Hi, we keep getting one-off orders from maritime museums, science centres and clubs for a working pool model of an early bathyscaphe, run by radio. I expect about 20 a year, each built for its own customer. People should recognise it from across a pool: a long white float with a tower and two hooked vent pipes on deck, a crew sphere and shot hoppers underneath, a fixed fin aft, a trailing guide rope, and two small propellers up on the foredeck with no screw at the stern.

It runs in fresh water down to 5 m, IP68, for 2 hours on a charge, with nominally 12 V on board. I want at least 0.3 m/s, turning on the spot, and full submersion within 40 s of the command. It must surface by itself if it loses signal, runs low on battery or starts to leak, and a snagged rope mustn't hold it down. Visitors will drive it into the wall at full speed. They'll also grab it, so allow for a 50 N shove on the tower, propellers or sphere, and 20 N on the vent pipes.

One person lifts it in, so under 5 kg drained, and it has to fit a carrying case of 850 x 200 x 400 mm inside. Staff switch it on and off at the poolside without opening anything. They charge it from any 18 to 20 V adaptor with a 5.5 x 2.1 mm plug, ready again within 16 hours, and the main seals should stay shut while they do. Every pool and every paint job differs a little, so they also need to correct its weight by at least 60 g either way, by hand, from outside.

---

**What the pool asks for**

The boat must look long and bulky, yet weigh under 5 kg. It must hover, sink and rise without help from forward speed. The loads are 0.5 bar of water at 5 m, 50 N shoves on tall fittings, and a wall met at full speed. I make the float 750 mm long and 145 mm across. With fin, tower and sphere the boat measures about 756 x 145 x 321 mm, which leaves room for padding in the case.

**A float full of water**

A watertight float is the obvious choice, but its straight middle alone, 385 mm long, displaces 6.4 litres. It would need over 6 kg just to sink. So the float floods freely through slots in its bottom and vents in its deck, and everything that must stay dry, apart from the two drive motors, sits in one tube, 100 mm outside and 360 mm long.

The tube is clear polycarbonate with a 3 mm wall. By the long-tube formula it buckles at 2E(t/D)³ = 2 x 2,300 x (3/97)³ = 0.14 MPa, or 1.4 bar, nearly three times the load. Its ends are bored to 96 mm. Turned acetal caps with two O-rings each fit there, and the 3 mm cord is squeezed into a 2.4 mm gap, 20%. Three M4 tie rods hold the caps.

**Sinking by the spoonful**

The boat displaces about 4.44 litres and should weigh some 190 g less, so 190 ml of water taken aboard makes it neutral. A piston of 80 mm bore would need a 54 mm stroke for 270 ml and push against 250 N at 5 m, with a long screw behind it. A roller pump filling a bag needs far less. A 4 mm hose on a 15.6 mm radius holds 1.2 ml per turn, about 1 ml after the rollers take their share. At 440 rpm, 190 ml takes 26 s. Stopped rollers pinch the hose shut, so no valve is needed.

The housing is milled acetal; rotor and cover are turned aluminium. The rotor's far end runs in a 684 ball bearing on the cover, which relieves the gearbox of most of the hose's side load. An air-pressure sensor ends filling at 270 ml. Behind it, the bag swells in its rigid box against a switch.

**Thrust above the deck**

The propellers pull 100.5 mm above the float's axis, and only weight keeps the boat level. Its centre of gravity lies an estimated 19 mm below its centre of buoyancy, so it rights itself with 0.81 N m x sin(pitch). Two propellers at 0.7 N make 0.14 N m and pitch it 10 degrees. Twice the thrust would pitch it 20, so I choose weak motors on purpose: 10 mN m stalled, 2,600 rpm unloaded. Propeller, seal and gears need 3.4 mN m at 1,700 rpm, which is what the motor gives there. The estimated speed is 0.35 m/s.

A rudder does nothing at rest. The propellers stand 96 mm apart, and running one ahead and one astern turns the boat on the spot. They are left- and right-handed, so their torques cancel when both run ahead.

**Getting the torque up there**

Motors in the heads would be simplest, but at 24.4 mm across they would spoil the look. Raising two 53 g motors by 100 mm would also lift the boat's centre of gravity by 2.5 mm. They stand below deck instead, each in its own acetal can with a brass lid that sheds the heat. A leak at a rotating shaft then drowns one motor and not the electronics.

A 2 mm shaft runs up inside a 12 mm brass post to a pair of bought 1:1 mitre gears. A 50 N shove at the head puts 50 x 72 = 3,600 N mm on the post's thread relief, 8.6 mm outside and 6.7 inside: 91 MPa. The propeller shaft is 4 mm stainless with a 3 mm tail, and runs wet in acetal. Both posts stand on one bracket of 3 mm 316 sheet, lasered and bent.

**Low weight and trim by hand**

A brass slug of about 0.54 kg fills the bottom of the sphere. It is bedded in epoxy, so setting the boat down loads the slug and keel and doesn't bend the skin. A brass bar sits on the keel. Each hopper holds three brass discs of 12.6 g in water and has room for seven. Moving discs between hoppers corrects pitch.

**Hull pieces and the seam**

At 20 boats a year I don't want laminating moulds, so bow, stern and the two middle shells are printed in ASA with 1.6 mm walls, then painted. The ends are solid at the stem, where they meet the wall. Each shell prints standing on its bonding flange, so inner features have sloped undersides.

The seam crosses the deck at the posts, runs aft along the sides and drops round the keel at the stern. The posts stand in half-round notches in that seam, so the upper hull comes off without touching the drives. A tongue holds it forward, two screws aft.

Frame, sphere halves, hoppers and rope eye are resin prints. Fin, ribs and trays are lasered from ABS sheet. Vent pipes are bent brass tube, and propellers are investment-cast brass.

**Power, radio and the way home**

Ten nickel-metal hydride cells give 12 V and 2 Ah, 24 Wh. Two motors at 1 W and 1.2 W of electronics use 6.4 Wh in two hours. Twenty dives with the pump at its 2 A limit add 7 Wh.

Radio is 40 MHz, because 2.4 GHz dies within centimetres of water. The aerial runs along the outside of the tube. Lost signal, low battery or a wet leak probe is to stop the propellers and empty the bag. The rope's eye hangs on two small magnets that let go at about 0.8 N, while the emptied boat lifts 1.9 N.

A magnet held on the deck works a reed switch; a lamp shows through the clear tube. The charging jack lies under a screw plug in the rear cap, beside eight 6 mm vents, so the cells are always vented on charge. A valve opens at 0.4 bar should they gas later. By then 0.4/1.4 = 29% of the gas in the tube could be hydrogen, which ignites from 4%, and the pump motor's brushes spark. So a hydrogen catalyst, as used in divers' lamps, has to go in beside the cells before release.

The motor leads are round cables with moulded M8 connectors beside the tube. Inside, nearly every kind of lead has its own plug; the jack's lead shares the speed controllers' 12 V plug, but is too short to reach them.

**Building and servicing**

The pump, battery and boards stack on three rods from the rear cap and are tested before the tube slides over. The drives are built on their bracket and screwed into the bow. The tube is strapped into two saddles, and the upper hull goes on last. To service it, undo two screws, two straps and two connectors, and the tube lifts out.

**Check against the brief**

- Case: met, 756 x 145 x 321 mm.
- Under 5 kg: met on paper. The rated mass is 3.7 kg, an estimate; the pieces add up to 4.2 kg, which flotation needs, so the rating has to be corrected. To be weighed.
- 5 m and IP68: the tube has margin; seals to be tested.
- 2 hours at 12 V: met by calculation, about 13 of 24 Wh.
- 0.3 m/s and turning on the spot: 0.35 m/s estimated, but not shown. 0.7 N at that speed takes at least 0.48 W, and a propeller gets 2.4 mN m at 1,700 rpm, 0.43 W. Thrust and drag at speed have to be worked out, then both needs tested.
- Submerged in 40 s: neutral after 26 s by calculation, and sinking from there; to be tested.
- Surfacing by itself: open. The tube's sensors and the pump serve all three faults, but the firmware and leak probes for the motor cans aren't in the model yet; to be added, then tested with the radio at depth. The pump is the only way up. If it fails, or more than about 190 ml leaks in, the boat stays down, so it needs a second way up, such as a weight that drops when power fails.
- Snagged rope: 1.9 N of lift against 0.8 N at the magnets, at the price of a lost rope; to be tested.
- Wall: to be tested; printed layers are the weak direction.
- Shoves: missed at the propeller blades; the rest to be tested, above all the bonded and printed joints. 50 N square on a blade's tip puts 50 x 16.5 = 825 N mm on its root, about 10 x 1.2 mm: 344 MPa, where the cast brass yields at about 120. The roots must be thicker. By calculation the vent pipe sees 149 MPa with the load just under its hook and 170 with it at the top, the propeller shaft 158 MPa, and each tower screw 70 N. Annealed C260 yields below 150 MPa, so the pipes must be half-hard at the deck. The sphere puts about 115 N on its M5 screw. A sideways push on a propeller's nut puts 50 x 24.8 = 1,240 N mm on the head's set screw. A flat point may slip, so the screw has a 1.5 mm dog point that sits 0.7 mm deep in the post. At 4.6 mm from the post's axis it bears 1,240/4.6 = 270 N, which presses on the brass with 270/(1.5 x 0.7) = 257 MPa; the brass yields at about 310. The seat is spotted through the bare head once the post is tight, then drilled.
- Switching from outside: open. By calculation the magnet gives 4 mT at the reed, which switches at 2, but staying on and switching off need the missing firmware; to be added, then tested.
- Charging: met, 14 hours at 0.2 A with the main seals shut, though the upper hull must come off.
- Gas from the cells: missed. The model has no catalyst yet. The pump's 2 A through a reversed cell would free about 15 ml of hydrogen a minute; what size of catalyst keeps the tube under 4%, and how hot it gets beside the cells, has to be worked out and tested.
- Trim: met with a hex key, about 100 g more or 75 g less.
- Look: met, but the bow pitches 10 degrees at full thrust.
- 20 a year: suits these processes; not costed.

The leads to the two leak probes are alike, and so are those to the two speed controllers, so these can be swapped. Only crossed pulse or motor leads matter, as the boat would then move the wrong way, so orange stands for port and blue for starboard. The pulse leads have a wire of that colour, and the motor leads a dab of paint on the plug inside the tube and on both halves of the M8 connector beside it, as these are alike too. Dabs of the same paint mark the sockets, on the fail-safe board and on the rib beside each controller.

design.py (build123d, millimetres) builds the pieces and their assembly, and ends with product, the parts list, where each made piece names the folder of its shop programs. Its other words: bodies: what moves as one, the first standing still; joins: how the copies of a body hold; joints: a tree, each at 0 in the pose drawn; holds_by: the pair that keeps a setting, or hand, or load; flexible: thin and springy; couples: gears, screws, belts and cables; cables: drawn only; order: each copy with the way it comes from, and how far; show: about six seconds of the product at work; stands: false if it is held, hung or bolted down; beside: lies by the product; tube: a soft hose that may be pinched shut; in_place: wound, tied or threaded where it sits; yearly: how many are made in a year; spec: the ratings, loads, sizes and flows of such a product; drives: what moves each axis; balances: it walks, flies, swims or balances. Part 1 of 3:

FILE: design.py
"""Working model of a bathyscaphe: a flooded float, two deck propellers, and a dry tube with a pumped ballast bag."""
import math

from build123d import *


# Stations run aft from the stem, +y is starboard, heights count from the float's axis.

LENGTH, RADIUS, WALL = 750, 72.5, 1.6
INSIDE = RADIUS - WALL
SEAM_FORE, SEAM_AFT, SEAM_LINE = 180, 565, 0.5
BOW_TIP_R, STERN_TIP_R, TAPER_CURVE, WEDGE_ANGLE, NOSE_R, CREASE_R, BOW_RAKE, STERN_RAKE = 41, 38, 1.4, 33, 16, 7, 3, 7
# Both ends are solid at the stem: meeting a wall at 0.35 m/s (0.64 J, 1.8 kN) pulls 18 MPa along the layers and 9 across them, where ASA bears 35 and 15
STEM_T, STEM_FLAT, STEM_ANGLE = 10, 8, 48
STEM_X, END_VENT_D, END_VENT_X = 4, 6, (32, 726)
DECK_VENT_D, DECK_VENTS = 4, [(329, 0), (341, 0), *[(412, y) for y in (-18, -9, 9, 18)]]
LAP, PLAY, GLUE = 12, 0.3, 0.1  # PLAY also for pins bonded in filament-printed or laser-cut holes; lips and tongue
LIP_OUT = INSIDE - PLAY
LIP_IN, LIP_ARC = LIP_OUT - WALL, 4.5
FLANGE_R, FLANGE_T, FLANGE_PIN_R, FLANGE_PIN_ANGLE = 64, 4, 67.5, 28  # bonding flanges
KEEL_ARC, DECK_ARC, TONGUE_ARC = 70, 160, 44
BEAM_R, BEAM_ARC, PLANK_R, PLANK_ARC, PLANK_L = 62, 80, INSIDE - 3, 20, 90  # deck beam under the pipes, plank under the tower
KEELSON_W, KEELSON_Z = 24, 6 - RADIUS
FLOOD_X, FLOOD_Y, FLOOD_SLOT = range(285, 480, 36), 25, (22, 7)
LATCH_X, LATCH_ANGLES, LATCH_PAD_R = SEAM_AFT + LAP / 2, (240, 300), RADIUS - 7
INSERT_D, INSERT_L = 4, 4  # the hole; an insert's 4.6 knurl melts into it, and is drawn at the hole's size
M3_CLEAR, M25_CLEAR, M3_FLATS, COUNTERSINK_D, SLIP = 3.4, 2.7, 5.5, 6.8, 0.02

# On deck
TOWER_X, TOWER_L, TOWER_W, TOWER_TOP, TOWER_CORNER = 462, 74, 68, RADIUS + 85, 2.5
RIM_H, RIM_W, RIM_STEP = 10, 7, 0.8
TOWER_SLOT, TOWER_SLOT_X, TOWER_SLOT_Z = (12, 3.5), 20, RADIUS
TOWER_SCREW_X, TOWER_VENT_D = 30, 12
FRAME_X, FRAME_L, FRAME_W, FRAME_H, FRAME_WALL, FRAME_HOLE = 380, 24, 66, 7.5, 2.5, 3.5
PIPE_X, PIPE_Y, PIPE_D, PIPE_WALL, PIPE_FOOT, PIPE_RISE, HOOK_R, HOOK_DROP = 325, 30, 5, 1, RADIUS - 22.5, 95.5, 9, 10
BEAD_D, BEAD_L = 8.5, 6

FIN_T, FIN_FORE, FIN_AFT, FIN_BOTTOM, FIN_TOP, FIN_TAB_END, FIN_SEAT = 2, 592, 756, -RADIUS - 1, -9.5, 726, 3.5
SPHERE_X, SPHERE_Z, SPHERE_D, NECK_D, NECK_BOSS_D, SPHERE_LIP = 348, -RADIUS - 43, 96, 40, 14, 4
AXIS_Z = SPHERE_D / 2 - SPHERE_Z  # it rests on its sphere
LOCK_D, LOCK_Z, LOCK_END, PORT_D, TRUNK_X, TRUNK_D = 54, 11, 106, 26, 76, 34  # entry chamber, from the sphere's centre
SPHERE_FLOOD_D, SPHERE_FLOOD_X = 5, 10
SPHERE_WEIGHT_R, SPHERE_WEIGHT_D, SPHERE_WEIGHT_TOP, SPHERE_WEIGHT_TAP = SPHERE_D / 2 - WALL - GLUE, 70, -22, 13
SPHERE_WEIGHT_RIM = -math.sqrt(SPHERE_WEIGHT_R ** 2 - (SPHERE_WEIGHT_D / 2) ** 2)
HOPPER_X, HOPPER_D, HOPPER_WAIST, HOPPER_CONE, NOZZLE_D, NOZZLE_END, HOPPER_SEAT = (200, 505), 52, -80.5, -93.5, 11, -100.5, -97
DISC_D, DISC_BORE, DISC_T, DISC_LEDGE, HOPPER_DISCS = 47, 9, 1, HOPPER_WAIST + 0.9, (3, 3)  # trim discs; each hopper has room for seven
KEEL_WEIGHT_X, KEEL_WEIGHT_L, KEEL_WEIGHT_W, KEEL_WEIGHT_H, KEEL_WEIGHT_PITCH = 498, 50, 40, 8, 40
KEEL_SCREW_X = [KEEL_WEIGHT_X + side * KEEL_WEIGHT_PITCH / 2 for side in (-1, 1)]
EYE_X, EYE_D, EYE_L, EYE_RING_R, EYE_WIRE, EYE_SEAT_Z = 555, 9, 5, 3.5, 2, 0.5 - RADIUS
CATCH_D, CATCH_L = 5, 3  # the guide rope's eye hangs on two ferrite magnets: they let go at 0.8 N, and the emptied boat lifts 1.9 N
FOAM_X, FOAM_T, FOAM_R, FOAM_ARC = 196, 20, 61, 70  # trim foam
BOW_FOAM, BOW_FOAM_Z = (138, 50, 40), 42

# Dry tube, caps and their cradle
TUBE_X, TUBE_L, TUBE_D, TUBE_BORE, TUBE_SEAT_D, TUBE_SEAT_L, TUBE_LEAD = 215, 360, 100, 94, 96, 20, 0.8
CAP_D, CAP_T, SPIGOT_D, SPIGOT_L, FRONT_HOLLOW_D, REAR_HOLLOW_D = 120, 8, 95.7, 18, 84, 70
GLAND_WALL, REAR_WEB = 4, 18  # glands are held by lock nuts; the rear cap is tapped two diameters deep
CAP_GROOVE_D, CAP_GROOVE_W, CAP_GROOVES = 91.2, 4, (3, 10)  # the 3 mm cord is squeezed 20%
TIE_R, TIE_HOLE, TIE_L, ROD_ANGLES = 55, 4.3, 395, (90, 210, 330)
PORT_THREAD, PORT_CLEAR, PORT_SEAT_D, PORT_SEAT = 8, 8.2, 10.5, 0.8  # M8 x 1 with an 8 x 1 O-ring, squeezed 20%
GLAND_Y, GLAND_Z, GLAND_L, GLAND_THREAD_L, LONG_THREAD_L, AERIAL_PORT, VALVE_PORT = 16, -14, 12, 8, 17, (-26, 4), (-11, 27)
KNOB_D, KNOB_L, STUB_L, STUB_RELIEF_D, STUB_RELIEF = 13, 3.5, 18.2, 6.6, 1.5
STRAINER_D, STRAINER_END, STRAINER_HOLE, STRAINER_Z, STRAINER_ANGLES = 8, 9, 1.5, 5.1, (0, 60, 120)
SHANK_END = -CAP_T - SPIGOT_L  # the barb stands clear of the cap, where pincers reach its clip
BARB_END, BARB_L, BARB_D, STEM_D, NIPPLE_BORE = SHANK_END - 9, 3, 4.8, 4.4, 3.4
PLUG_AT, PLUG_THREAD, PLUG_L, PLUG_KNOB_D, PLUG_KNOB_L, PLUG_HOLLOW_D = (6, -6), 30, 9.5, 39, 4, 25
PLUG_SEAT_D, PLUG_SEAT, PLUG_TAP, PLUG_WELL = 35, 1.6, 11.5, REAR_WEB - GLAND_WALL  # M30 x 1 with a 30 x 2 O-ring, squeezed 20%
JACK_L, VENT_D, VENT_R, VENT_COUNT = 13, 6, 11, 8  # 226 mm2 round the jack, which change the tube's air within an hour
LEAD_D, LEAD_BEND, AERIAL_D = 3.6, 11, 1  # the motor leads are round cable, 2 x 0.25 mm2 in a PUR jacket
LINK_X, LINK_AT, LINK_D, LINK_PLUG_L, LINK_SOCKET_L = 288, (59.5, -12.5), 10, 24, 26  # connectors in the motor leads, beside the tube
CLIP_X, CLIP_L, CLIP_WALL, CLIP_MOUTH, CLIP_FOOT = LINK_X - 12, 10, 1.4, 9.2, 14
SADDLE_X, SADDLE_L, SADDLE_ARC, STRAP_R, STRAP_W, STRAP_T = (240, 528), 20, 84, 53.5, 13, 1.2
LOCATING_X, LOCATING_PIN_D, LOCATING_PIN_L, LOCATING_FOOT, LOCATING_HOLE, LOCATING_DEPTH = TUBE_X - CAP_T / 2, 4, 16, KEELSON_Z - 4.5, 4.3, 7

# Rack
SHEET, RIB_D, RACK_R, RACK_ROD_L, RACK_TAP = 3, 92, 40, 320, 10
SHORT_BAY, LONG_BAY, MOTOR_BAY, END_BAY, SPACER_D, SPACER_WALL = 76, 108, 64, 46, 5, 0.8  # the pump's cover comes off within the end bay
CAP_FACE_X = TUBE_X + TUBE_L - SPIGOT_L
PUMP_RIB_X = CAP_FACE_X - END_BAY - SHEET
BAG_RIB_X = PUMP_RIB_X - MOTOR_BAY - SHEET
SWITCH_RIB_X = BAG_RIB_X - LONG_BAY - SHEET
FRONT_RIB_X = SWITCH_RIB_X - SHORT_BAY - SHEET
TRAY_Z, TRAY_W, TAB_W, BOARD_TAB_Y, BATTERY_TAB_Y, TRAY_PLAY = -15, 66, 9, 11, 26, 0.4
WAY_Y, WAY_Z, WAY_D = 37.5, -5, 11
CELL_D, PACK_L, TIE_W, TIE_T, TIE_PITCH = 14.5, 101, 3.6, 1, 52
BAG_L, BAG_W, BAG_H, BAG_FILM, BAG_GAP = 100, 76, 44, 0.4, 8
BOX_WALL, BOX_FOOT_Y = 1.2, 28
BAG_Z = TRAY_Z + SHEET + TIE_T + BOX_WALL + PLAY + BAG_H / 2
REED_AT, PROBE_AT, SENSOR_D, BUTTON_AT, BUTTON_HOLE, BUTTON_D, BUTTON_TRAVEL = (-14, 38), (0, -40.5), 6, (0, 13), 7.2, 4, 1
BUTTON_L, PAD_D, PAD_T, PAD_SKIRT = 7, 24, 3.5, 1.5
MAGNET_D, MAGNET_L = 12, 25
LAMP_AT, LAMP_D, LAMP_FLANGE, LAMP_LEGS, LAMP_PORT_D = (10, 39), 5, 1, 4, 9  # it shines through the clear tube and a port in the deck into the tower
LAMP_X = BAG_RIB_X - LAMP_FLANGE
THERMOSTAT, FLANK_ANGLE = (16, 7, 3.5), -30  # on the pack's slanted side
PROBE_DROP = 5.3  # the pins end 1.2 over the tube's bottom: 6 ml wet them, at either end
BOARD_T, BOARD_CORNER, STANDOFF = 1.6, 2, 5
MAIN_X, MAIN_SIZE, MAIN_HOLES = 286, (60, 60), [(x, y) for x in (-26, 26) for y in (-26, 26)]
ESC_Y, ESC_Z, ESC_SIZE, ESC_HOLES = 16, -4, (29, 40), [(-10.5, 6), (10.5, 6)]
CHARGER_AT, CHARGER_SIZE, CHARGER_HOLES = (10, 20), (40, 26), [(-16.5, 0), (16.5, 0)]
# Each kind of lead has a JST plug of its own (series, ways), so that like plugs have like pins; spare ways stay empty
JST_PITCH = {"VH": 3.96, "XH": 2.5, "PH": 2, "ZH": 1.5}  # they bear 10, 3, 2 and 1 A
PLUGS = {"battery": ("VH", 2), "power": ("XH", 2), "pulse": ("XH", 3), "pump": ("XH", 4), "receiver": ("XH", 5),
         "motor": ("PH", 2), "charge": ("PH", 3), "leak": ("ZH", 2), "reed": ("ZH", 3), "lamp": ("ZH", 4), "bag": ("ZH", 5)}
# Sockets: the middle of the pin row, its angle, its plug
MAIN_SOCKETS = {"port pulse": (-24, -16, 90, "pulse"), "port power": (-24, -5.5, 90, "power"), "starboard pulse": (-24, 5.5, 90, "pulse"),
                "starboard power": (-24, 16, 90, "power"), "battery": (23, 10, 90, "battery"), "receiver": (24, -10, 90, "receiver"),
                "pump": (-2, 24, 0, "pump"), "charge": (12, 24, 0, "charge"), "reed": (-5, -24, 0, "reed"), "bag": (16, -24, 0, "bag"),
                "aft leak": (-15, 24, 0, "leak"), "fore leak": (-15.5, -24, 0, "leak"), "lamp": (5.5, -24, 0, "lamp")}
ESC_SOCKETS = {"power": (-6, 14.5, 0, "power"), "pulse": (5, 14.5, 0, "pulse"), "motor": (0, -14.5, 0, "motor")}
CHARGER_SOCKETS = {"jack": (-14.5, -7.5, 0, "power"), "pack": (-14.5, 8.5, 0, "charge")}  # the jack's lead is too short to reach another board

# Roller pump: 1 ml a turn, 200 ml in 26 s; the rollers squeeze the two hose walls by 20%, and so also hold the water
PUMP_Z, PUMP_W, PUMP_H, PUMP_CORNER, PUMP_FLOOR = -12, 54, 46, 5, 3
PUMP_SCREWS = [(y, z) for y in (-22.5, 22.5) for z in (-15, 15)]
HOSE_D, HOSE_BORE, HOSE_GRIP, HOSE_BEND, HOSE_STOP_D, HOSE_STOP_L, PINCH = 6, 4, 5.7, 18, 9, 2.5, 1.6
STOP_POCKET_D, STOP_POCKET = HOSE_STOP_D + PLAY, 5.5  # the hose's stops are sunk into the housing, which leaves room for bends that don't kink
STOP_SEAT = PUMP_H / 2 - STOP_POCKET
ROLLER_D, ROLLER_L, ROLLER_BORE, ROLLER_R, ROLLER_ANGLES, ROLLER_PIN_HOLE = 10, 10, 3.1, 12, (30, 150, 270), 2.97
ROTOR_D, ROTOR_CORE, CHEEK, ROTOR_GAP, ROTOR_PLAY = 32, 12, 3.3, 10.4, 0.5
NOTCH_D, NOTCH_R = 9, 15.5  # takes the hose, which one turn of the rotor then winds into the track
ROTOR_L, ROTOR_SCREW_Z = 2 * CHEEK + ROTOR_GAP, CHEEK + 3
ROLLER_PIN_D, ROLLER_PIN_L = 3, 16  # pressed flush with the after cheek; the longest that ISO 2338 allows ends 1 inside the other
# A 684 ball bearing in the rotor, 3 mm behind the hose, runs on the cover's stub: it takes 16 N of the hose's 20, and leaves the gearbox 4
BALL_BORE, BALL_D, BALL_W, BALL_RINGS, BALL_SEAT_D, BALL_SEAT_Z, BALL_RELIEF_D, BALL_RELIEF = 4, 9, 4, (5.6, 5.9), 8.99, 9.5, 7.6, 0.4
COVER_D, COVER_T, COVER_SPIGOT, COVER_PLAY, AXLE_D, AXLE_SHOULDER_D = 62, 3, 1.5, 0.04, BALL_BORE - 0.01, 5.4
GEAR_BOSS_D, GEAR_BOSS, ROTOR_HUB_D, ROTOR_FLOAT = 7, 2.5, 6.5, 0.2  # the gearbox's boss and the stub's shoulder stop the rotor before a cheek can rub
ROTOR_Z = PUMP_FLOOR + ROTOR_PLAY
ROTOR_HUB, PUMP_T = ROTOR_Z - GEAR_BOSS - ROTOR_FLOAT, ROTOR_Z + ROTOR_L + ROTOR_PLAY + COVER_SPIGOT
TRACK_R = ROLLER_R + ROLLER_D / 2 + PINCH
HOSE_R, HOSE_PLANE = TRACK_R - HOSE_D / 2, ROTOR_Z + ROTOR_L / 2
HOSE_Z = PUMP_Z + STOP_SEAT + HOSE_STOP_L + HOSE_BEND
GEAR_MOTOR_D, GEAR_MOTOR_L, PUMP_SHAFT_D, PUMP_SHAFT_FLAT, PUMP_SHAFT_L = 25, 51, 4, 1.5, 12

# Propeller drives. The motors are wound to suit the boat's righting moment: 2,600 rpm unloaded, 10 mN m and 2.9 W stalled, which the lid sheds for good.
# At full throttle a propeller takes 2.4 mN m at 1,700 rpm (seal and gears 1 more) and pulls 0.7 N; the two drive the boat at about 0.35 m/s.
POST_Y, POST_D, PROP_Z, COLLAR_Z, COLLAR_D, COLLAR_T = 48, 12, RADIUS + 28, RADIUS + 4.5, 19, 2.5
HEAD_W, NOSE_D, NOSE_END, HEAD_BORE, DOME_H, DOME_R = 15, 14, 13, 10, 5, 4
PROP_D, PROP_PITCH, BLADES, BLADE_W, BLADE_T, HUB_D, HUB_L, BLADE_ROOT_R, PROP_POSE = 44, 24, 4, 16, 1.2, 10, 10, 0.5, (22, 85)
SHAFT_D, BEARING_PLAY, PRESS, END_PLAY, THRUST_T = 2, 0.1, 0.06, 0.1, 0.3
MODULE, TEETH, BACKLASH, GEAR_TOE, GEAR_BACK, GEAR_HUB_D, GEAR_SCREW_Z = 0.5, 16, 0.08, 2.7, 8, 6, 6.3
BUSH_D, BUSH_L, BUSH_FLANGE_D, BUSH_FLANGE, NOSE_BUSH_D, NOSE_FLANGE_D = 5, 4, 6.4, 1, 6, 8
BUSH_SEAT = GEAR_BACK + THRUST_T + END_PLAY + BUSH_FLANGE  # from the crossing of the shafts
HUB_START = BUSH_SEAT + BUSH_L + END_PLAY + THRUST_T
HEAD_H, HEAD_SCREW_Z, HEAD_CAP_SPIGOT, HEAD_CAP_BORE = PROP_Z - COLLAR_Z - COLLAR_T, -15.5, 2.5, 5
RING_H, RING_GROOVE_D, RING_GROOVE_AT, RING_GROOVE_W = 0.1, 10.4, 1, 1  # retaining ring on the head cap's spigot
PROP_SHAFT_D, PROP_TAIL_D, PROP_SHAFT_L, PROP_SHAFT_AFT, PROP_THREAD_PITCH, PROP_THREAD_L, PROP_NUT_H = 4, 3, 36, 9, 0.7, 10, 2
PROP_TAIL_L, SHAFT_LEAD, HUB_SEAT, HUB_SEAT_D = PROP_SHAFT_AFT + GEAR_BACK, 0.5, 5, PROP_SHAFT_D + 0.1
BRACKET_Z, BRACKET_T, BRACKET_BEND_R, BRACKET_FORE, BRACKET_AFT, BRACKET_EYE_W, BRACKET_CORNER = 32, 3, 4, 15, 25, 24, 8
BRACKET_TAB_W, BRACKET_TAB_H, BRACKET_SCREW_Y, BRACKET_SCREW_H, BRACKET_GAP, BRACKET_EAR = 64, 25, 14, 19, 24, 11
POST_WASHER_D, POST_WASHER_BORE, POST_WASHER_T = 20, 10.5, 2  # it bridges the bracket's slot, and seats the post's shoulder all round
BRACKET_ROOT = BRACKET_BEND_R + BRACKET_T
BOW_TAB_W, BOW_TAB_T, BOW_TAB_Z, NUT_SEAT, GUSSET_Y, GUSSET_L, GUSSET_T = 76, 7, 38, 3.6, 33, 45, 3
POST_GRIP = BRACKET_T + POST_WASHER_T
POST_FOOT_D, POST_FOOT_L, POST_RELIEF_D, POST_RELIEF, POST_CHAMBER_D, POST_DRAIN = 10, POST_GRIP + 8.5, 8.6, 1.5, 6.7, (2, 4)
PILOT_BORE, PILOT_L = 10.2, 2
POST_PILOT_D, POST_SHANK = PILOT_BORE - 0.03, POST_GRIP + PILOT_L  # plain: through washer and bracket, and into the lid, which it centres
POST_THREAD_END = -POST_SHANK - POST_RELIEF
POST_Z = BRACKET_Z + POST_GRIP
POST_SHOULDER, POST_TOP, POST_SPIGOT_D = COLLAR_Z - POST_Z, PROP_Z - BUSH_SEAT - POST_Z, HEAD_BORE - 0.04
POST_CHAMBER_TOP = POST_TOP - BUSH_L - 2
HEAD_SCREW_L, HEAD_POINT_D, HEAD_POINT_L, HEAD_SEAT_D, HEAD_SEAT = 3, 1.5, 0.75, 1.6, 0.7  # its dog point sits in the post, so the head can't slip round
CAN_D, CAN_BORE, CAN_L, CAN_MOUTH_D, CAN_MOUTH, CAN_LEAD, CAN_CHAMFER = 32, 27, 57, 28, 5.6, 1.2, 2.5
LID_L, LID_STEP, LID_SHOULDER, LID_FLANGE, LID_NECK_D, LID_PLAY = 17, 5, 10.5, 2, 24, 0.1
LID_GROOVE_D, LID_GROOVE_Z, LID_GROOVE = 24.6, 1.2, 2  # the 1.5 mm cord is squeezed 20%
LID_TAP, LID_WELL, SEAL_D, SEAL_L, SHAFT_WAY = 9.8, 11.5, 6, 2, 2.5
DRAIN_D, CAN_DRAIN_D, CAN_SCREW_ANGLES, CAN_SCREW_TAP = 3, 3.5, (45, 225), 5
DRAIN_Z = LID_L - LID_WELL + DRAIN_D / 2 + 0.1  # at the floor of the well; the can's screws are level with it
SCREW_FLANGE_D, SCREW_SEAT_D, SCREW_SEAT = 6.2, 4.9, 0.8  # a 2.5 x 1 O-ring under each motor screw, squeezed 20%; the flange bears on brass
MOTOR_D, MOTOR_L, MOTOR_BOSS_D, MOTOR_BOSS, MOTOR_SHAFT_L, MOTOR_PITCH, TAG_R, TAG_L = 24.4, 30.8, 6.4, 1.6, 22, 17, 8, 3
MOTOR_Z = BRACKET_Z - LID_L
CAN_Z = MOTOR_Z + LID_SHOULDER
COUPLING_D, COUPLING_L, COUPLING_SCREW = 6, 12, 3
POST_SHAFT_L = 60.5  # the motor carries its foot and one bush its top; between them it is free to flex

CUT, COMMON = Mode.SUBTRACT, Mode.INTERSECT
BASE = (Align.CENTER, Align.CENTER, Align.MIN)


def polar(r, angle):
    return r * math.cos(math.radians(angle)), r * math.sin(math.radians(angle))


def outline(points, plane=Plane.XZ):
    """A closed polygon; on the XZ plane it is a half section (radius, height) to revolve about Z."""
    with BuildSketch(plane) as sketch:
        Polygon(*points, align=None)
    return sketch.sketch


def round_bar(d, start, end, at=(0, 0), mode=Mode.ADD):
    """A cylinder or a hole along Z."""
    with Locations((*at, start)):
        Cylinder(d / 2, end - start, align=BASE, mode=mode)


def cross_hole(d, origin, way, depth):
    with Locations(Plane(origin, z_dir=way)):
        Cylinder(d / 2, depth, align=BASE, mode=CUT)


def hoop(points, middle, arc, mode=Mode.ADD):
    """A section (station, radius) swept round the float's axis; 90 is the deck, 270 the keel."""
    revolve(outline(points, Plane.XY.rotated((middle - arc / 2, 0, 0))), Axis.X, arc, mode=mode)


def rectangle(a0, a1, b0, b1):
    return [(a0, b0), (a1, b0), (a1, b1), (a0, b1)]


def hexagon(flats, start, end, mode=Mode.ADD, plane=Plane.XY):
    extrude(outline([polar(flats / math.sqrt(3), 60 * k) for k in range(6)], plane.offset(start)), end - start, mode=mode)


def drum(radius, start, end, mode=Mode.ADD, z=0):
    """A cylinder along the float's axis."""
    with Locations(Plane.YZ.offset(start)), Locations((0, z)):
        Cylinder(radius, end - start, align=BASE, mode=mode)


# ---------------------------------------------------------------- float

def keel_height(x):
    """The underside of the stern at a station."""
    return -RADIUS + 2 * (RADIUS - STERN_TIP_R) * ((x - SEAM_AFT - LAP) / (LENGTH - SEAM_AFT - LAP)) ** TAPER_CURVE


def float_end(seam, tip, tip_r, rake, wall=0):
    """One end of the float, level on top and closed by an upright wedge; with a wall, the room inside it."""
    way = 1 if tip > seam else -1
    root = seam + way * LAP
    with BuildPart() as body:
        for share in (0, 0.2, 0.4, 0.6, 0.8, 1.05):
            r = RADIUS - (RADIUS - tip_r) * share ** TAPER_CURVE
            slope = 2 * TAPER_CURVE * (RADIUS - tip_r) * share ** (TAPER_CURVE - 1) / abs(tip - root)
            top, bottom = RADIUS - wall, RADIUS - 2 * r + wall * math.hypot(1, slope)
            with BuildSketch(Plane.YZ.offset(root + (tip - root) * share)):
                with Locations(Location((0, (top + bottom) / 2), -60)):
                    Circle((top - bottom) / 2)
        loft()
        sine, half = math.sin(math.radians(WEDGE_ANGLE)), RADIUS + 10
        apex = tip + way * (NOSE_R / sine - NOSE_R - wall / sine)
        shoulder = apex - way * half / math.tan(math.radians(WEDGE_ANGLE))
        with BuildSketch(Plane.XY.offset(RADIUS)) as plan:
            Polygon((apex, 0), (shoulder, way * half), (seam - way * RADIUS, way * half), (seam - way * RADIUS, -way * half), (shoulder, -way * half), align=None)
            fillet(plan.vertices().sort_by_distance((apex, 0, 0))[0], NOSE_R - wall)
        extrude(amount=2.2 * RADIUS, dir=(math.sin(math.radians(rake)), 0, math.cos(math.radians(rake))), both=True, mode=COMMON)
        fillet([e for e in body.edges(Select.NEW) if e.geom_type == GeomType.BSPLINE], CREASE_R - wall)
        drum(RADIUS - wall, *sorted((seam - way * wall, root)))
    return body.part


def end_room(seam, tip, tip_r, rake):
    """The room in one end of the float. It stops short of the tip in a gable, which prints without support and spreads a knock into the skin."""
    way = 1 if tip > seam else -1
    ridge, back = tip - way * STEM_T, seam - way * RADIUS
    eaves, half = ridge - way * RADIUS / math.tan(math.radians(STEM_ANGLE)), RADIUS + STEM_FLAT / 2
    side = [(ridge, way * STEM_FLAT / 2), (eaves, way * half), (back, way * half)]
    with BuildPart() as room:
        add(float_end(seam, tip, tip_r, rake, WALL))
        extrude(outline([*side, *[(x, -y) for x, y in side[::-1]]], Plane.XY.offset(RADIUS)), 2.2 * RADIUS,
                dir=(math.sin(math.radians(rake)), 0, math.cos(math.radians(rake))), both=True, mode=COMMON)
    return room.part


def bonding_flange(start, middle, arc):
    hoop(rectangle(start, start + FLANGE_T, FLANGE_R, INSIDE + WALL / 2), middle, arc)
    for side in (-1, 1):
        cross_hole(3 + PLAY, (start, *polar(FLANGE_PIN_R, middle + side * FLANGE_PIN_ANGLE)), (1, 0, 0), FLANGE_T)


def post_notches():
    for side in (-1, 1):
        round_bar(POST_D + 2 * PLAY, POST_Z, RADIUS, (SEAM_FORE, side * POST_Y), CUT)


def make_bow():
    with BuildPart() as bow:
        add(float_end(SEAM_FORE, STEM_X, BOW_TIP_R, BOW_RAKE))
        # The room inside, less two gussets that brace the tab
        with BuildPart(mode=CUT):
            add(end_room(SEAM_FORE, STEM_X, BOW_TIP_R, BOW_RAKE))
            root = SEAM_FORE - BOW_TAB_T
            for side in (-1, 1):
                gusset = [(root + 1, BOW_TAB_Z), (root, BOW_TAB_Z), (root - GUSSET_L, RADIUS - 6), (root - GUSSET_L, RADIUS), (root + 1, RADIUS)]
                extrude(outline(gusset, Plane.XZ.offset(side * GUSSET_Y)), GUSSET_T / 2, both=True, mode=CUT)
        bonding_flange(SEAM_FORE - FLANGE_T, 270, KEEL_ARC)
        # Tab for the drive bracket, with the slot for the upper shell's tongue
        with BuildSketch(Plane.YZ.offset(SEAM_FORE)):
            Circle(INSIDE + WALL / 2)
            with Locations((0, BOW_TAB_Z)):
                Rectangle(BOW_TAB_W, RADIUS, align=(Align.CENTER, Align.MIN), mode=COMMON)
        extrude(amount=-BOW_TAB_T)
        hoop(rectangle(SEAM_FORE - BOW_TAB_T, SEAM_FORE, LIP_IN - PLAY, INSIDE), 90, TONGUE_ARC + 0.5, CUT)
        # The bracket's nuts lie in pockets in the tab's front
        for side in (-1, 1):
            screw = (SEAM_FORE, side * BRACKET_SCREW_Y, BRACKET_Z + BRACKET_SCREW_H)
            cross_hole(M3_CLEAR, screw, (-1, 0, 0), BOW_TAB_T)
            hexagon(M3_FLATS + PLAY, NUT_SEAT, BOW_TAB_T, CUT, Plane(screw, x_dir=(0, -1, 0), z_dir=(-1, 0, 0)))
        post_notches()
        round_bar(END_VENT_D, RADIUS - 6, RADIUS + 1, (END_VENT_X[0], 0), CUT)
    return bow.part


def make_lower_shell():
    end = SEAM_AFT + LAP
    with BuildPart() as shell:
        # Skin, with the lip that the stern slides over
        hoop([(SEAM_FORE, INSIDE), (SEAM_AFT - 9, INSIDE), (SEAM_AFT - 6, LIP_IN), (end, LIP_IN), (end, LIP_OUT - 0.6), (end - 1.5, LIP_OUT),
              (SEAM_AFT, LIP_OUT), (SEAM_AFT, RADIUS - SEAM_LINE), (SEAM_AFT - SEAM_LINE, RADIUS), (SEAM_FORE, RADIUS)], 270, 180)
        # Side lips that guide the upper shell
        for edge, up in ((0, 1), (180, -1)):
            hoop(rectangle(SEAM_FORE, SEAM_AFT, LIP_IN, INSIDE), edge - up * LIP_ARC / 2, LIP_ARC)
            hoop(rectangle(SEAM_FORE, SEAM_AFT, LIP_IN, LIP_OUT), edge + up * LIP_ARC / 2, LIP_ARC)
        bonding_flange(SEAM_FORE, 270, KEEL_ARC)
        with BuildSketch(Plane.YZ.offset(SEAM_FORE)):
            Circle(INSIDE + WALL / 2)
            with Locations((0, KEELSON_Z)):
                Rectangle(KEELSON_W, 10, align=(Align.CENTER, Align.MAX), mode=COMMON)
        extrude(amount=SEAM_AFT - SEAM_FORE - 2)
        # Pads for the closing screws
        for angle in LATCH_ANGLES:
            hoop([(SEAM_AFT - 14, INSIDE), (SEAM_AFT - 7, LATCH_PAD_R), (end, LATCH_PAD_R), (end, LIP_OUT - 0.6), (end - 1.5, INSIDE)], angle, 9)
            cross_hole(INSERT_D, (LATCH_X, *polar(RADIUS, angle)), (0, *polar(-1, angle)), 10)
        with BuildSketch(Plane.XY.offset(-RADIUS)):
            with Locations([(x, side * FLOOD_Y) for x in FLOOD_X for side in (-1, 1)]):
                SlotOverall(*FLOOD_SLOT)
        extrude(amount=20, mode=CUT)
        with BuildSketch(Plane.XY.offset(KEELSON_Z)):
            with Locations([(x, 0) for x in (*HOPPER_X, *KEEL_SCREW_X)]):
                Circle(INSERT_D / 2)
            with Locations((SPHERE_X, 0)):
                Circle(5.5 / 2)
            with Locations([(SPHERE_X + x, 0) for x in (-12, 12)]):  # let the air out of the sphere
                Circle(2)
        extrude(amount=-10, mode=CUT)
        # Seat for the rope's eye, and the pocket for its magnet
        round_bar(EYE_D + 2, -RADIUS, EYE_SEAT_Z, (EYE_X, 0), CUT)
        round_bar(CATCH_D + PLAY, EYE_SEAT_Z, EYE_SEAT_Z + CATCH_L, (EYE_X, 0), CUT)
        # Boss that carries the locating pin right up to the front cap
        top = -CAP_D / 2 - 0.5
        extrude(outline([(LOCATING_X - 8.5, KEELSON_Z), (LOCATING_X - 2.5, top), (LOCATING_X + 7, top), (LOCATING_X + 7, KEELSON_Z)]), 7, both=True)
        round_bar(LOCATING_PIN_D + PLAY, LOCATING_FOOT, top, (LOCATING_X, 0), CUT)
    return shell.part


def make_upper_shell():
    with BuildPart() as shell:
        hoop([(SEAM_FORE, INSIDE), (SEAM_AFT, INSIDE), (SEAM_AFT, RADIUS), (SEAM_FORE + SEAM_LINE, RADIUS), (SEAM_FORE, RADIUS - SEAM_LINE)], 90, 180)
        for side in (-1, 1):
            seam = [(side * (RADIUS - SEAM_LINE), 0), (side * (RADIUS + SEAM_LINE), 0), (side * (RADIUS + SEAM_LINE), 2 * SEAM_LINE)]
            extrude(outline(seam, Plane.YZ.offset(SEAM_FORE)), SEAM_AFT - SEAM_FORE, dir=(1, 0, 0), mode=CUT)
        # Tongue under the bow's deck
        tip = SEAM_FORE - LAP + 2
        hoop([(tip, LIP_IN), (SEAM_FORE + 5, LIP_IN), (SEAM_FORE + 8, INSIDE), (SEAM_FORE, INSIDE), (SEAM_FORE, LIP_OUT), (tip + 1.5, LIP_OUT), (tip, LIP_OUT - 0.6)], 90, TONGUE_ARC)
        bonding_flange(SEAM_AFT - FLANGE_T, 90, DECK_ARC)
        post_notches()
        # Deck beam, with a limber hole for the air, and the plank under the tower
        hoop([(PIPE_X - 5, BEAM_R), (PIPE_X + 5, BEAM_R), (PIPE_X + 15, INSIDE + WALL / 2), (PIPE_X - 5, INSIDE + WALL / 2)], 90, BEAM_ARC)
        hoop(rectangle(PIPE_X - 6, PIPE_X + 16, BEAM_R + 4, INSIDE), 90, 5, CUT)
        fore, aft = TOWER_X - PLANK_L / 2, TOWER_X + PLANK_L / 2
        hoop([(fore, PLANK_R), (aft, PLANK_R), (aft + 4, INSIDE + WALL / 2), (fore, INSIDE + WALL / 2)], 90, PLANK_ARC)
        # Sockets for the vent pipes
        for side in (-1, 1):
            low, high = PIPE_FOOT - 1.5, INSIDE
            with BuildPart():
                extrude(outline([(PIPE_X - 5, low), (PIPE_X + 5, low), (PIPE_X + 28, high), (PIPE_X - 5, high)], Plane.XZ.offset(-side * PIPE_Y)), 5, both=True)
                drum(INSIDE + WALL / 2, SEAM_FORE, SEAM_AFT, COMMON)
            round_bar(PIPE_D + PLAY, PIPE_FOOT, RADIUS, (PIPE_X, side * PIPE_Y), CUT)
            round_bar(PIPE_D - 2 * PIPE_WALL, low, PIPE_FOOT, (PIPE_X, side * PIPE_Y), CUT)
        with BuildSketch(Plane.XY.offset(RADIUS + 1)):
            with Locations(DECK_VENTS):
                Circle(DECK_VENT_D / 2)
            with Locations([(TOWER_X + side * TOWER_SCREW_X, 0) for side in (-1, 1)]):
                Circle(1.3)
            with Locations((TOWER_X, 0)):
                SlotOverall(2.5 * TOWER_VENT_D, TOWER_VENT_D)
            with Locations((LAMP_X + LAMP_D, LAMP_AT[0])):
                Circle(LAMP_PORT_D / 2)
        extrude(amount=-8, mode=CUT)
    return shell.part


def fin_root(rise, fore=FIN_FORE, aft=FIN_TAB_END):
    """Three points of an arc that follows the stern's underside."""
    return [(x, keel_height(x) + rise) for x in (fore, (fore + aft) / 2, aft)]


def fin_outline(grow=0):
    root = fin_root(FIN_SEAT)
    step = keel_height(FIN_TAB_END) - 1
    with BuildSketch() as sketch:
        with BuildLine():
            ThreePointArc(*root)
            Polyline(root[2], (FIN_TAB_END, step), (FIN_TAB_END + 13, FIN_TOP), (FIN_AFT, FIN_TOP), (FIN_AFT - 8, FIN_BOTTOM), (FIN_FORE, FIN_BOTTOM), root[0])
        make_face()
        fillet(sketch.vertices().sort_by(Axis.X)[-2:], 3)
        if grow:
            offset(amount=grow, kind=Kind.INTERSECTION)
    return sketch.sketch


def make_stern():
    with BuildPart() as stern:
        add(float_end(SEAM_AFT, LENGTH, STERN_TIP_R, STERN_RAKE))
        add(end_room(SEAM_AFT, LENGTH, STERN_TIP_R, STERN_RAKE), mode=CUT)
        bonding_flange(SEAM_AFT, 90, DECK_ARC)
        # Rib with the groove for the fin
        with BuildSketch(Plane.XZ):
            low, high = fin_root(1, FIN_FORE - 10, FIN_TAB_END + 3), fin_root(FIN_SEAT + 2.5, FIN_FORE - 3, FIN_TAB_END + 3)
            with BuildLine():
                ThreePointArc(*low)
                ThreePointArc(*high)
                Line(low[0], high[0])
                Line(low[2], high[2])
            make_face()
        extrude(amount=FIN_T / 2 + 2, both=True)
        extrude(Plane.XZ * fin_outline(GLUE), (FIN_T + PLAY) / 2, both=True, mode=CUT)
        for angle in LATCH_ANGLES:
            cross_hole(M3_CLEAR, (LATCH_X, *polar(RADIUS + 1, angle)), (0, *polar(-1, angle)), 4)
        round_bar(END_VENT_D, RADIUS - 6, RADIUS + 1, (END_VENT_X[1], 0), CUT)
    return stern.part


def make_fin():
    with BuildPart() as fin:
        extrude(fin_outline(), FIN_T, dir=(0, 0, 1))
    return fin.part


def make_tower():
    with BuildPart() as tower:
        with BuildSketch(Plane.XY.offset(TOWER_TOP)):
            RectangleRounded(TOWER_L, TOWER_W, TOWER_CORNER)
            RectangleRounded(TOWER_L - 2 * RIM_W, TOWER_W - 2 * RIM_W, 1, mode=CUT)
        extrude(amount=-RIM_H)
        chamfer(tower.faces().sort_by(Axis.Z)[-1].outer_wire().edges(), 0.6)
        with BuildSketch(Plane.XY.offset(TOWER_TOP - RIM_H)):
            RectangleRounded(TOWER_L - 2 * RIM_STEP, TOWER_W - 2 * RIM_STEP, TOWER_CORNER)
            RectangleRounded(TOWER_L - 2 * (RIM_STEP + WALL), TOWER_W - 2 * (RIM_STEP + WALL), TOWER_CORNER - WALL, mode=CUT)
        extrude(amount=-(TOWER_TOP - RIM_H - RADIUS + 15))
        # Lugs for two screws from under the deck
        for side in (-1, 1):
            wall, front = side * (TOWER_L / 2 - RIM_STEP - WALL), side * (TOWER_SCREW_X - 3.5)
            extrude(outline([(wall, RADIUS - 5), (front, RADIUS - 5), (front, RADIUS + 9), (wall, RADIUS + 20)]), 3.5, both=True)
            round_bar(1.7, RADIUS - 5, RADIUS + 7.5, (side * TOWER_SCREW_X, 0), CUT)
        drum(RADIUS, -TOWER_L, TOWER_L, CUT)
        with BuildSketch(Plane.XZ):
            with Locations([(side * TOWER_SLOT_X, TOWER_SLOT_Z) for side in (-1, 1)]):
                Rectangle(*TOWER_SLOT)
        extrude(amount=TOWER_W, both=True, mode=CUT)
    return tower.part


def make_deck_frame():
    """A coaming of even height, which follows the deck's camber."""
    with BuildPart() as frame:
        with BuildSketch(Plane.XY.offset(RADIUS + FRAME_H + 1)):
            RectangleRounded(FRAME_L, FRAME_W, 1)
            Rectangle(FRAME_L - 2 * FRAME_WALL, FRAME_W - 2 * FRAME_WALL, mode=CUT)
        extrude(amount=-20)
        drum(RADIUS + FRAME_H, -FRAME_L, FRAME_L, COMMON)
        drum(RADIUS, -FRAME_L, FRAME_L, CUT)
        cross_hole(FRAME_HOLE, (0, -FRAME_W, math.sqrt((RADIUS + FRAME_H / 2) ** 2 - (FRAME_W / 2) ** 2)), (0, 1, 0), 2 * FRAME_W)
    return frame.part


def make_vent_pipe():
    with BuildPart() as pipe:
        with BuildLine(Plane.XZ) as path:
            Line((0, 0), (0, PIPE_RISE))
            ThreePointArc((0, PIPE_RISE), (HOOK_R, PIPE_RISE + HOOK_R), (2 * HOOK_R, PIPE_RISE))
            Line((2 * HOOK_R, PIPE_RISE), (2 * HOOK_R, PIPE_RISE - HOOK_DROP))
        with BuildSketch():
            Circle(PIPE_D / 2)
            Circle(PIPE_D / 2 - PIPE_WALL, mode=CUT)
        sweep(path=path.line)
    return pipe.part


def make_pipe_bead():
    with BuildPart() as bead:
        Sphere(BEAD_D / 2)
        Box(BEAD_D + 1, BEAD_D + 1, BEAD_L, mode=COMMON)
        round_bar(PIPE_D + GLUE, -BEAD_L, BEAD_L, mode=CUT)
    return bead.part


def sphere_body():
    """The whole crew sphere with its neck and entry chamber, hollow; it floods through the bottom and the port."""
    with BuildPart() as body:
        for wall, mode in ((0, Mode.ADD), (WALL, CUT)):
            with BuildPart(mode=mode) as skin:
                drum(LOCK_D / 2 - wall, 20, LOCK_END - wall, z=LOCK_Z)
                fillet(skin.edges().filter_by(GeomType.CIRCLE).sort_by(Axis.X)[-1], 10 - wall)
                Sphere(SPHERE_D / 2 - wall, rotation=(0, 0, 90))
                round_bar(NECK_D - 2 * wall, 30, 60)
                round_bar(TRUNK_D - 2 * wall, LOCK_Z, 60, (TRUNK_X, 0))
        round_bar(NECK_BOSS_D, SPHERE_WEIGHT_TOP, 60)
        with Locations((0, 0, 34)):
            Box(4, NECK_D - WALL, 26, align=BASE)
        round_bar(5.5, SPHERE_WEIGHT_TOP, 60, mode=CUT)
        drum(RADIUS, -SPHERE_D, 2 * LOCK_END, CUT, -SPHERE_Z)
        cross_hole(PORT_D, (LOCK_END - 5, 0, LOCK_Z), (1, 0, 0), 10)
        for side in (-1, 1):
            round_bar(SPHERE_FLOOD_D, -SPHERE_D / 2, -SPHERE_D / 2 + 5, (side * SPHERE_FLOOD_X, 0), CUT)
        cross_hole(2, (TRUNK_X, -TRUNK_D, -RADIUS - SPHERE_Z - 1), (0, 1, 0), 2 * TRUNK_D)
        # The seam line ends short of the bottom, on which the boat is set down
        for middle in (0, 180):
            hoop([(-SEAM_LINE, SPHERE_D / 2 + 0.1), (0, SPHERE_D / 2 - SEAM_LINE), (SEAM_LINE, SPHERE_D / 2 + 0.1)], middle, 120, CUT)
    return body.part


def make_sphere_front():
    inner = SPHERE_D / 2 - WALL
    with BuildPart() as half:
        add(sphere_body())
        split(bisect_by=Plane.YZ, keep=Keep.BOTTOM)
        # A lip on each side; lower down the weight joins the halves
        for middle in (17, 163):
            hoop([(-3, inner + 0.5), (-3, inner - 1.6), (SPHERE_LIP, inner - 1.6), (SPHERE_LIP, inner - 0.5), (0, inner - 0.2), (0, inner + 0.5)], middle, 76)
    return half.part


def make_sphere_aft():
    with BuildPart() as half:
        add(sphere_body())
        split(bisect_by=Plane.YZ, keep=Keep.TOP)
    return half.part


def make_sphere_weight():
    """Bedded in epoxy, it fills the sphere's bottom: a landing passes through it to the boss and the keel, and doesn't bend the skin."""
    with BuildPart() as weight:
        Sphere(SPHERE_WEIGHT_R)
        round_bar(SPHERE_WEIGHT_D, -SPHERE_D, SPHERE_WEIGHT_TOP, mode=COMMON)
        chamfer(weight.edges().sort_by(Axis.Z)[-1], 0.5)
        round_bar(5, SPHERE_WEIGHT_TOP - SPHERE_WEIGHT_TAP, 0, mode=CUT)
        round_bar(4.2, SPHERE_WEIGHT_TOP - SPHERE_WEIGHT_TAP - 3, 0, mode=CUT)
        for side in (-1, 1):
            round_bar(SPHERE_FLOOD_D, -SPHERE_D, 0, (side * SPHERE_FLOOD_X, 0), CUT)
    return weight.part


def make_hopper():
    r, nozzle, top = HOPPER_D / 2, NOZZLE_D / 2, -RADIUS + 10
    with BuildPart() as hopper:
        revolve(outline([(M3_CLEAR / 2, top), (M3_CLEAR / 2, HOPPER_SEAT), (3.2, HOPPER_SEAT), (3.2, NOZZLE_END), (nozzle, NOZZLE_END), (nozzle, HOPPER_CONE),
                         (r, HOPPER_WAIST), (r, top), (r - WALL, top), (r - WALL, DISC_LEDGE), (r - 5, DISC_LEDGE), (r - 5, DISC_LEDGE - 2),
                         (4, HOPPER_CONE + 1), (4, top)]), Axis.Z)
        drum(RADIUS, -HOPPER_D, HOPPER_D, CUT)
        for x in (-9, 9):
            round_bar(3.5, HOPPER_CONE - 2, HOPPER_WAIST, (x, 0), CUT)
        for side in (-1, 1):
            cross_hole(2, (0, side * (r - 5), 1 - RADIUS), (0, side, 0), 10)
    return hopper.part


def make_trim_disc():
    """12 g in water. Discs are added, taken out or moved between the hoppers, from outside, until the boat hangs level."""
    return sleeve(DISC_D, DISC_BORE, DISC_T)


def make_keel_weight():
    with BuildPart() as weight:
        Box(KEEL_WEIGHT_L, KEEL_WEIGHT_W, KEEL_WEIGHT_H, align=BASE)
        for side in (-1, 1):
            round_bar(M3_CLEAR, 0, KEEL_WEIGHT_H, (side * KEEL_WEIGHT_PITCH / 2, 0), CUT)
    return weight.part


def make_rope_eye():
    """The face at z = 0 lies against the keel."""
    with BuildPart() as eye:
        round_bar(EYE_D, -EYE_L, 0)
        chamfer(eye.edges().filter_by(GeomType.CIRCLE), 0.5)
        with Locations(Plane.XZ), Locations((0, -EYE_L - EYE_RING_R)):
            Torus(EYE_RING_R, EYE_WIRE / 2)
        round_bar(CATCH_D + GLUE, -CATCH_L, 0, mode=CUT)
    return eye.part


def make_foam_block():
    with BuildPart() as block:
        revolve(outline(rectangle(FOAM_R, INSIDE, 0, FOAM_T), Plane.XZ.rotated((0, 0, 90 - FOAM_ARC / 2))), Axis.Z, FOAM_ARC)
    return block.part


def make_bow_foam():
    with BuildPart() as block:
        Box(*BOW_FOAM, align=(Align.MAX, Align.CENTER, Align.CENTER))
    return block.part


def make_saddle():
    with BuildPart() as saddle:
        hoop(rectangle(0, SADDLE_L, TUBE_D / 2, INSIDE), 270, SADDLE_ARC)
        hoop(rectangle(3, SADDLE_L - 3, STRAP_R, STRAP_R + 2.5), 270, SADDLE_ARC + 2, CUT)
        for side in (-1, 1):
            hoop(rectangle(0, SADDLE_L, STRAP_R + 5, INSIDE - 2.5), 270 + side * 26, 26, CUT)
        with Locations((0, 0, KEELSON_Z + PLAY)):
            Box(SADDLE_L, KEELSON_W + 2 * PLAY, 10, align=(Align.MIN, Align.CENTER, Align.MAX), mode=CUT)
    return saddle.part


def make_lead_clip():
    """Holds a motor lead's connector where fingers reach it."""
    r, mouth = LINK_D / 2, CLIP_MOUTH / 2
    with BuildPart() as clip:
        with BuildSketch(Plane.YZ), Locations(LINK_AT):
            Circle(r + CLIP_WALL)
            Rectangle(LINK_D + 2 * CLIP_WALL, r, align=(Align.CENTER, Align.MIN))
            with Locations((r / 2, r)):
                Rectangle(LINK_D, CLIP_FOOT, align=(Align.MIN, Align.MAX))
            Circle(r, mode=CUT)
            Polygon((-mouth, 0), (mouth, 0), (mouth, r / 2), (r + 2, LINK_D), (-r - 2, LINK_D), (-mouth, r / 2), align=None, mode=CUT)
        extrude(amount=CLIP_L / 2, both=True)
        drum(INSIDE, -CLIP_L, CLIP_L, COMMON)
    return clip.part


def make_strap():
    r, turn = TUBE_D / 2, SADDLE_ARC / 2
    tangent = turn + math.degrees(math.acos(r / STRAP_R))
    with BuildPart() as strap:
        with BuildSketch(Plane.YZ):
            with BuildLine():
                top = ThreePointArc(polar(r, 270 + tangent), (0, r), polar(r, 270 - tangent))
                bottom = ThreePointArc(polar(STRAP_R, 270 + turn), (0, -STRAP_R), polar(STRAP_R, 270 - turn))
                Line(top @ 0, bottom @ 0)
                Line(top @ 1, bottom @ 1)
            loop = make_face()
            offset(amount=STRAP_T)
            add(loop, mode=CUT)
        extrude(amount=STRAP_W / 2, both=True)
    return strap.part


# ---------------------------------------------------------------- dry tube

def make_dry_tube():
    """Raw tube, bored true at both ends for the O-rings; 1 mm of stock a side takes up its scatter and ovality."""
    r, bore, seat = TUBE_D / 2, TUBE_BORE / 2, TUBE_SEAT_D / 2
    end = [(r, 0), (seat + TUBE_LEAD, 0), (seat, 2.5 * TUBE_LEAD), (seat, TUBE_SEAT_L), (bore, TUBE_SEAT_L + 3)]
    with BuildPart() as tube:
        revolve(outline([*end, *[(x, TUBE_L - z) for x, z in end[::-1]]]), Axis.Z)
    return tube.part

def cap_blank(web, hollow_d, ports, port_d):
    """An end cap: outer face at z = 0, spigot toward -z."""
    end = -CAP_T - SPIGOT_L
    with BuildPart() as cap:
        revolve(outline([(0, 0), (CAP_D / 2 - 0.5, 0), (CAP_D / 2, -0.5), (CAP_D / 2, -CAP_T), (SPIGOT_D / 2, -CAP_T), (SPIGOT_D / 2, end + 1.5),
                         (SPIGOT_D / 2 - 0.8, end), (hollow_d / 2, end), (hollow_d / 2, -web), (0, -web)]), Axis.Z)
        for start in CAP_GROOVES:
            revolve(outline(rectangle(CAP_GROOVE_D / 2, CAP_D / 2, -CAP_T - start - CAP_GROOVE_W, -CAP_T - start)), Axis.Z, mode=CUT)
        for angle in ROD_ANGLES:
            round_bar(TIE_HOLE, -CAP_T, 0, polar(TIE_R, angle), CUT)
        for port in ports:
            round_bar(port_d, -web, 0, port, CUT)
            round_bar(PORT_SEAT_D, -PORT_SEAT, 0, port, CUT)
    return cap.part


FRONT_PORTS = [(GLAND_Y, GLAND_Z), (-GLAND_Y, GLAND_Z)]
REAR_PORTS = [(HOSE_R, HOSE_Z), AERIAL_PORT, VALVE_PORT]
VENTS = [(PLUG_AT[0] + y, PLUG_AT[1] + z) for y, z in (polar(VENT_R, 360 * k / VENT_COUNT) for k in range(VENT_COUNT))]


def make_front_cap():
    with BuildPart() as cap:
        add(cap_blank(GLAND_WALL, FRONT_HOLLOW_D, FRONT_PORTS, PORT_CLEAR))
        cross_hole(LOCATING_HOLE, (0, -CAP_D / 2, -CAP_T / 2), (0, 1, 0), LOCATING_DEPTH)
    return cap.part


def make_rear_cap():
    end = -CAP_T - SPIGOT_L
    with BuildPart() as cap:
        add(cap_blank(REAR_WEB, REAR_HOLLOW_D, REAR_PORTS, PORT_THREAD))
        # Well under the test plug, with the charging jack and a ring of vents in its floor: the battery can't be charged with the tube shut
        round_bar(PLUG_SEAT_D, -PLUG_SEAT, 0, PLUG_AT, CUT)
        round_bar(PLUG_THREAD, -PLUG_TAP, 0, PLUG_AT, CUT)
        round_bar(PLUG_THREAD - 1, -PLUG_WELL, 0, PLUG_AT, CUT)
        round_bar(PORT_CLEAR, -REAR_WEB, 0, PLUG_AT, CUT)
        for vent in VENTS:
            round_bar(VENT_D, -REAR_WEB, 0, vent, CUT)
        for angle in ROD_ANGLES:
            round_bar(3, end, end + RACK_TAP, polar(RACK_R, angle), CUT)
            round_bar(2.5, end, end + RACK_TAP + 2, polar(RACK_R, angle), CUT)
    return cap.part


def stub(d, length, knob_d, knob_l):
    """The threaded stub and knurled head of a port fitting, from the stub's end upward."""
    relief = d / 2 - (PORT_THREAD - STUB_RELIEF_D) / 2
    return [(relief, -length), (d / 2, -length + 0.7), (d / 2, -STUB_RELIEF), (relief, -STUB_RELIEF), (relief, 0), (knob_d / 2, 0), (knob_d / 2, knob_l - 0.5), (knob_d / 2 - 0.5, knob_l)]


NIPPLE_STUB, PLUG_STUB = stub(PORT_THREAD, STUB_L, KNOB_D, KNOB_L), stub(PLUG_THREAD, PLUG_L, PLUG_KNOB_D, PLUG_KNOB_L)
BARB = [(HOSE_BORE / 2, BARB_END), (BARB_D / 2, BARB_END + BARB_L), (STEM_D / 2, BARB_END + BARB_L), (STEM_D / 2, SHANK_END), (STUB_RELIEF_D / 2, SHANK_END)]


def make_inlet_nipple():
    with BuildPart() as nipple:
        revolve(outline([(0, BARB_END), *BARB, *NIPPLE_STUB, (STRAINER_D / 2, KNOB_L), (STRAINER_D / 2, STRAINER_END - 0.5), (STRAINER_D / 2 - 0.5, STRAINER_END), (0, STRAINER_END)]), Axis.Z)
        round_bar(NIPPLE_BORE, BARB_END, STRAINER_Z + 0.5, mode=CUT)
        for angle in STRAINER_ANGLES:
            cross_hole(STRAINER_HOLE, (*polar(STRAINER_D, angle), STRAINER_Z), (*polar(-1, angle), 0), 2 * STRAINER_D)
    return nipple.part


def make_test_plug():
    with BuildPart() as plug:
        revolve(outline([(0, -PLUG_L), *PLUG_STUB, (0, PLUG_KNOB_L)]), Axis.Z)
        round_bar(PLUG_HOLLOW_D, -PLUG_L, 0, mode=CUT)
    return plug.part


# ---------------------------------------------------------------- rack

def rib_outline(tabs=(), holes=(), windows=()):
    """A rib as seen from aft: rod holes, cable ways, slots for tray tabs, and its own holes (y, z, d) and windows (y, z, w, h)."""
    with BuildSketch() as rib:
        Circle(RIB_D / 2)
        with Locations([polar(RACK_R, angle) for angle in ROD_ANGLES]):
            Circle(3.3 / 2, mode=CUT)
        with Locations((WAY_Y, WAY_Z), (-WAY_Y, WAY_Z)):
            Circle(WAY_D / 2, mode=CUT)
        for y in tabs:
            with Locations((y, TRAY_Z + SHEET / 2), (-y, TRAY_Z + SHEET / 2)):
                Rectangle(TAB_W + TRAY_PLAY, SHEET + TRAY_PLAY, mode=CUT)
        for y, z, d in holes:
            with Locations((y, z)):
                Circle(d / 2, mode=CUT)
        for y, z, w, h in windows:
            with Locations((y, z)):
                RectangleRounded(w, h, 4, mode=CUT)
    return rib.sketch


def make_front_rib():
    screws = [(side * ESC_Y - u, ESC_Z + v, M25_CLEAR) for side in (-1, 1) for u, v in ESC_HOLES]
    with BuildPart() as rib:
        extrude(rib_outline([BOARD_TAB_Y], [*screws, (*PROBE_AT, SENSOR_D + PLAY)], [(0, 23, 56, 14), (0, -28, 30, 10)]), SHEET)
    return rib.part


def make_switch_rib():
    with BuildPart() as rib:
        extrude(rib_outline([BOARD_TAB_Y, BATTERY_TAB_Y], [(*BUTTON_AT, BUTTON_HOLE), (*REED_AT, SENSOR_D + PLAY), (*LAMP_AT, LAMP_D)], [(6, -27, 24, 12)]), SHEET)
    return rib.part


def make_bag_rib():
    with BuildPart() as rib:
        extrude(rib_outline([BATTERY_TAB_Y], [(-HOSE_R, HOSE_Z, 12), (*LAMP_AT, LAMP_D + PLAY)]), SHEET)
    return rib.part


def make_pump_rib():
    holes = [(0, PUMP_Z, GEAR_MOTOR_D + 0.4), (-HOSE_R, HOSE_Z - 1, 12), (*PROBE_AT, SENSOR_D + PLAY), *[(y, PUMP_Z + z, M3_CLEAR) for y, z in PUMP_SCREWS],
             *[(CHARGER_AT[0] - u, CHARGER_AT[1] + v, M25_CLEAR) for u, v in CHARGER_HOLES]]
    with BuildPart() as rib:
        extrude(rib_outline(holes=holes), SHEET)
    return rib.part


def tray_outline(length, tab_y):
    with BuildSketch() as tray:
        Rectangle(length - TRAY_PLAY, TRAY_W)
        with Locations((0, tab_y), (0, -tab_y)):
            Rectangle(length + 2 * SHEET, TAB_W)
    return tray.sketch


BOARD_TRAY_X, BATTERY_TRAY_X = SWITCH_RIB_X - SHORT_BAY / 2, BAG_RIB_X - LONG_BAY / 2
LEAD_SLOT_X = SWITCH_RIB_X - 8.5


def make_board_tray():
    with BuildPart() as tray:
        with BuildSketch():
            add(tray_outline(SHORT_BAY, BOARD_TAB_Y))
            with Locations([(MAIN_X - BOARD_TRAY_X + x, y) for x, y in MAIN_HOLES]):
                Circle(M25_CLEAR / 2, mode=CUT)
            with Locations((LEAD_SLOT_X - BOARD_TRAY_X, 0)):
                SlotOverall(38, 9, rotation=90, mode=CUT)
        extrude(amount=SHEET)
    return tray.part


def make_battery_tray():
    with BuildPart() as tray:
        with BuildSketch():
            add(tray_outline(LONG_BAY, BATTERY_TAB_Y))
            with GridLocations(TIE_PITCH, 3 * CELL_D + 2.5, 2, 2):
                Rectangle(TIE_W + 1.4, 3, mode=CUT)
        extrude(amount=SHEET)
    return tray.part


def sleeve(outside, bore, length):
    with BuildPart() as ring:
        round_bar(outside, 0, length)
        round_bar(bore, 0, length, mode=CUT)
    return ring.part


def make_short_spacer():
    return sleeve(SPACER_D, SPACER_D - 2 * SPACER_WALL, SHORT_BAY)


def make_long_spacer():
    return sleeve(SPACER_D, SPACER_D - 2 * SPACER_WALL, LONG_BAY)


def make_middle_spacer():
    return sleeve(SPACER_D, SPACER_D - 2 * SPACER_WALL, MOTOR_BAY)


def make_end_spacer():
    return sleeve(SPACER_D, SPACER_D - 2 * SPACER_WALL, END_BAY)


def make_bag_box():
    """It holds about 290 ml of a 400 ml bag, so the film is still slack when it can swell only against the pad. It hangs on the top rod and stands on the tray."""
    inside = (BAG_W + 2 * PLAY, BAG_H + 2 * PLAY)
    with BuildPart() as box:
        with BuildSketch():
            with Locations((0, BAG_Z)):
                SlotOverall(inside[0] + 2 * BOX_WALL, inside[1] + 2 * BOX_WALL)
            with Locations((BOX_FOOT_Y, TRAY_Z + SHEET), (-BOX_FOOT_Y, TRAY_Z + SHEET)):
                Rectangle(WALL, BAG_H / 2, align=(Align.CENTER, Align.MIN))
            with Locations((0, RACK_R)):
                Circle(SPACER_D / 2 + PLAY + BOX_WALL)
                Rectangle(SPACER_D + 2 * (PLAY + BOX_WALL), SPACER_D, align=(Align.CENTER, Align.MAX))
                Circle(SPACER_D / 2 + PLAY, mode=CUT)
            with Locations((0, BAG_Z)):
                SlotOverall(*inside, mode=CUT)
        extrude(amount=LONG_BAY - TRAY_PLAY)
    return box.part


def make_switch_pad():
    """Spreads the bag's push on the button: 0.05 bar works it. Its skirt keeps the film from getting behind it."""
    with BuildPart() as pad:
        round_bar(PAD_D, PAD_SKIRT, BAG_GAP)
        fillet(pad.edges().sort_by(Axis.Z)[-1], 2)
        round_bar(PAD_D - 2 * WALL, 0, BAG_GAP - PAD_T, mode=CUT)
        round_bar(BUTTON_D + GLUE, 0, BUTTON_L, mode=CUT)
    return pad.part
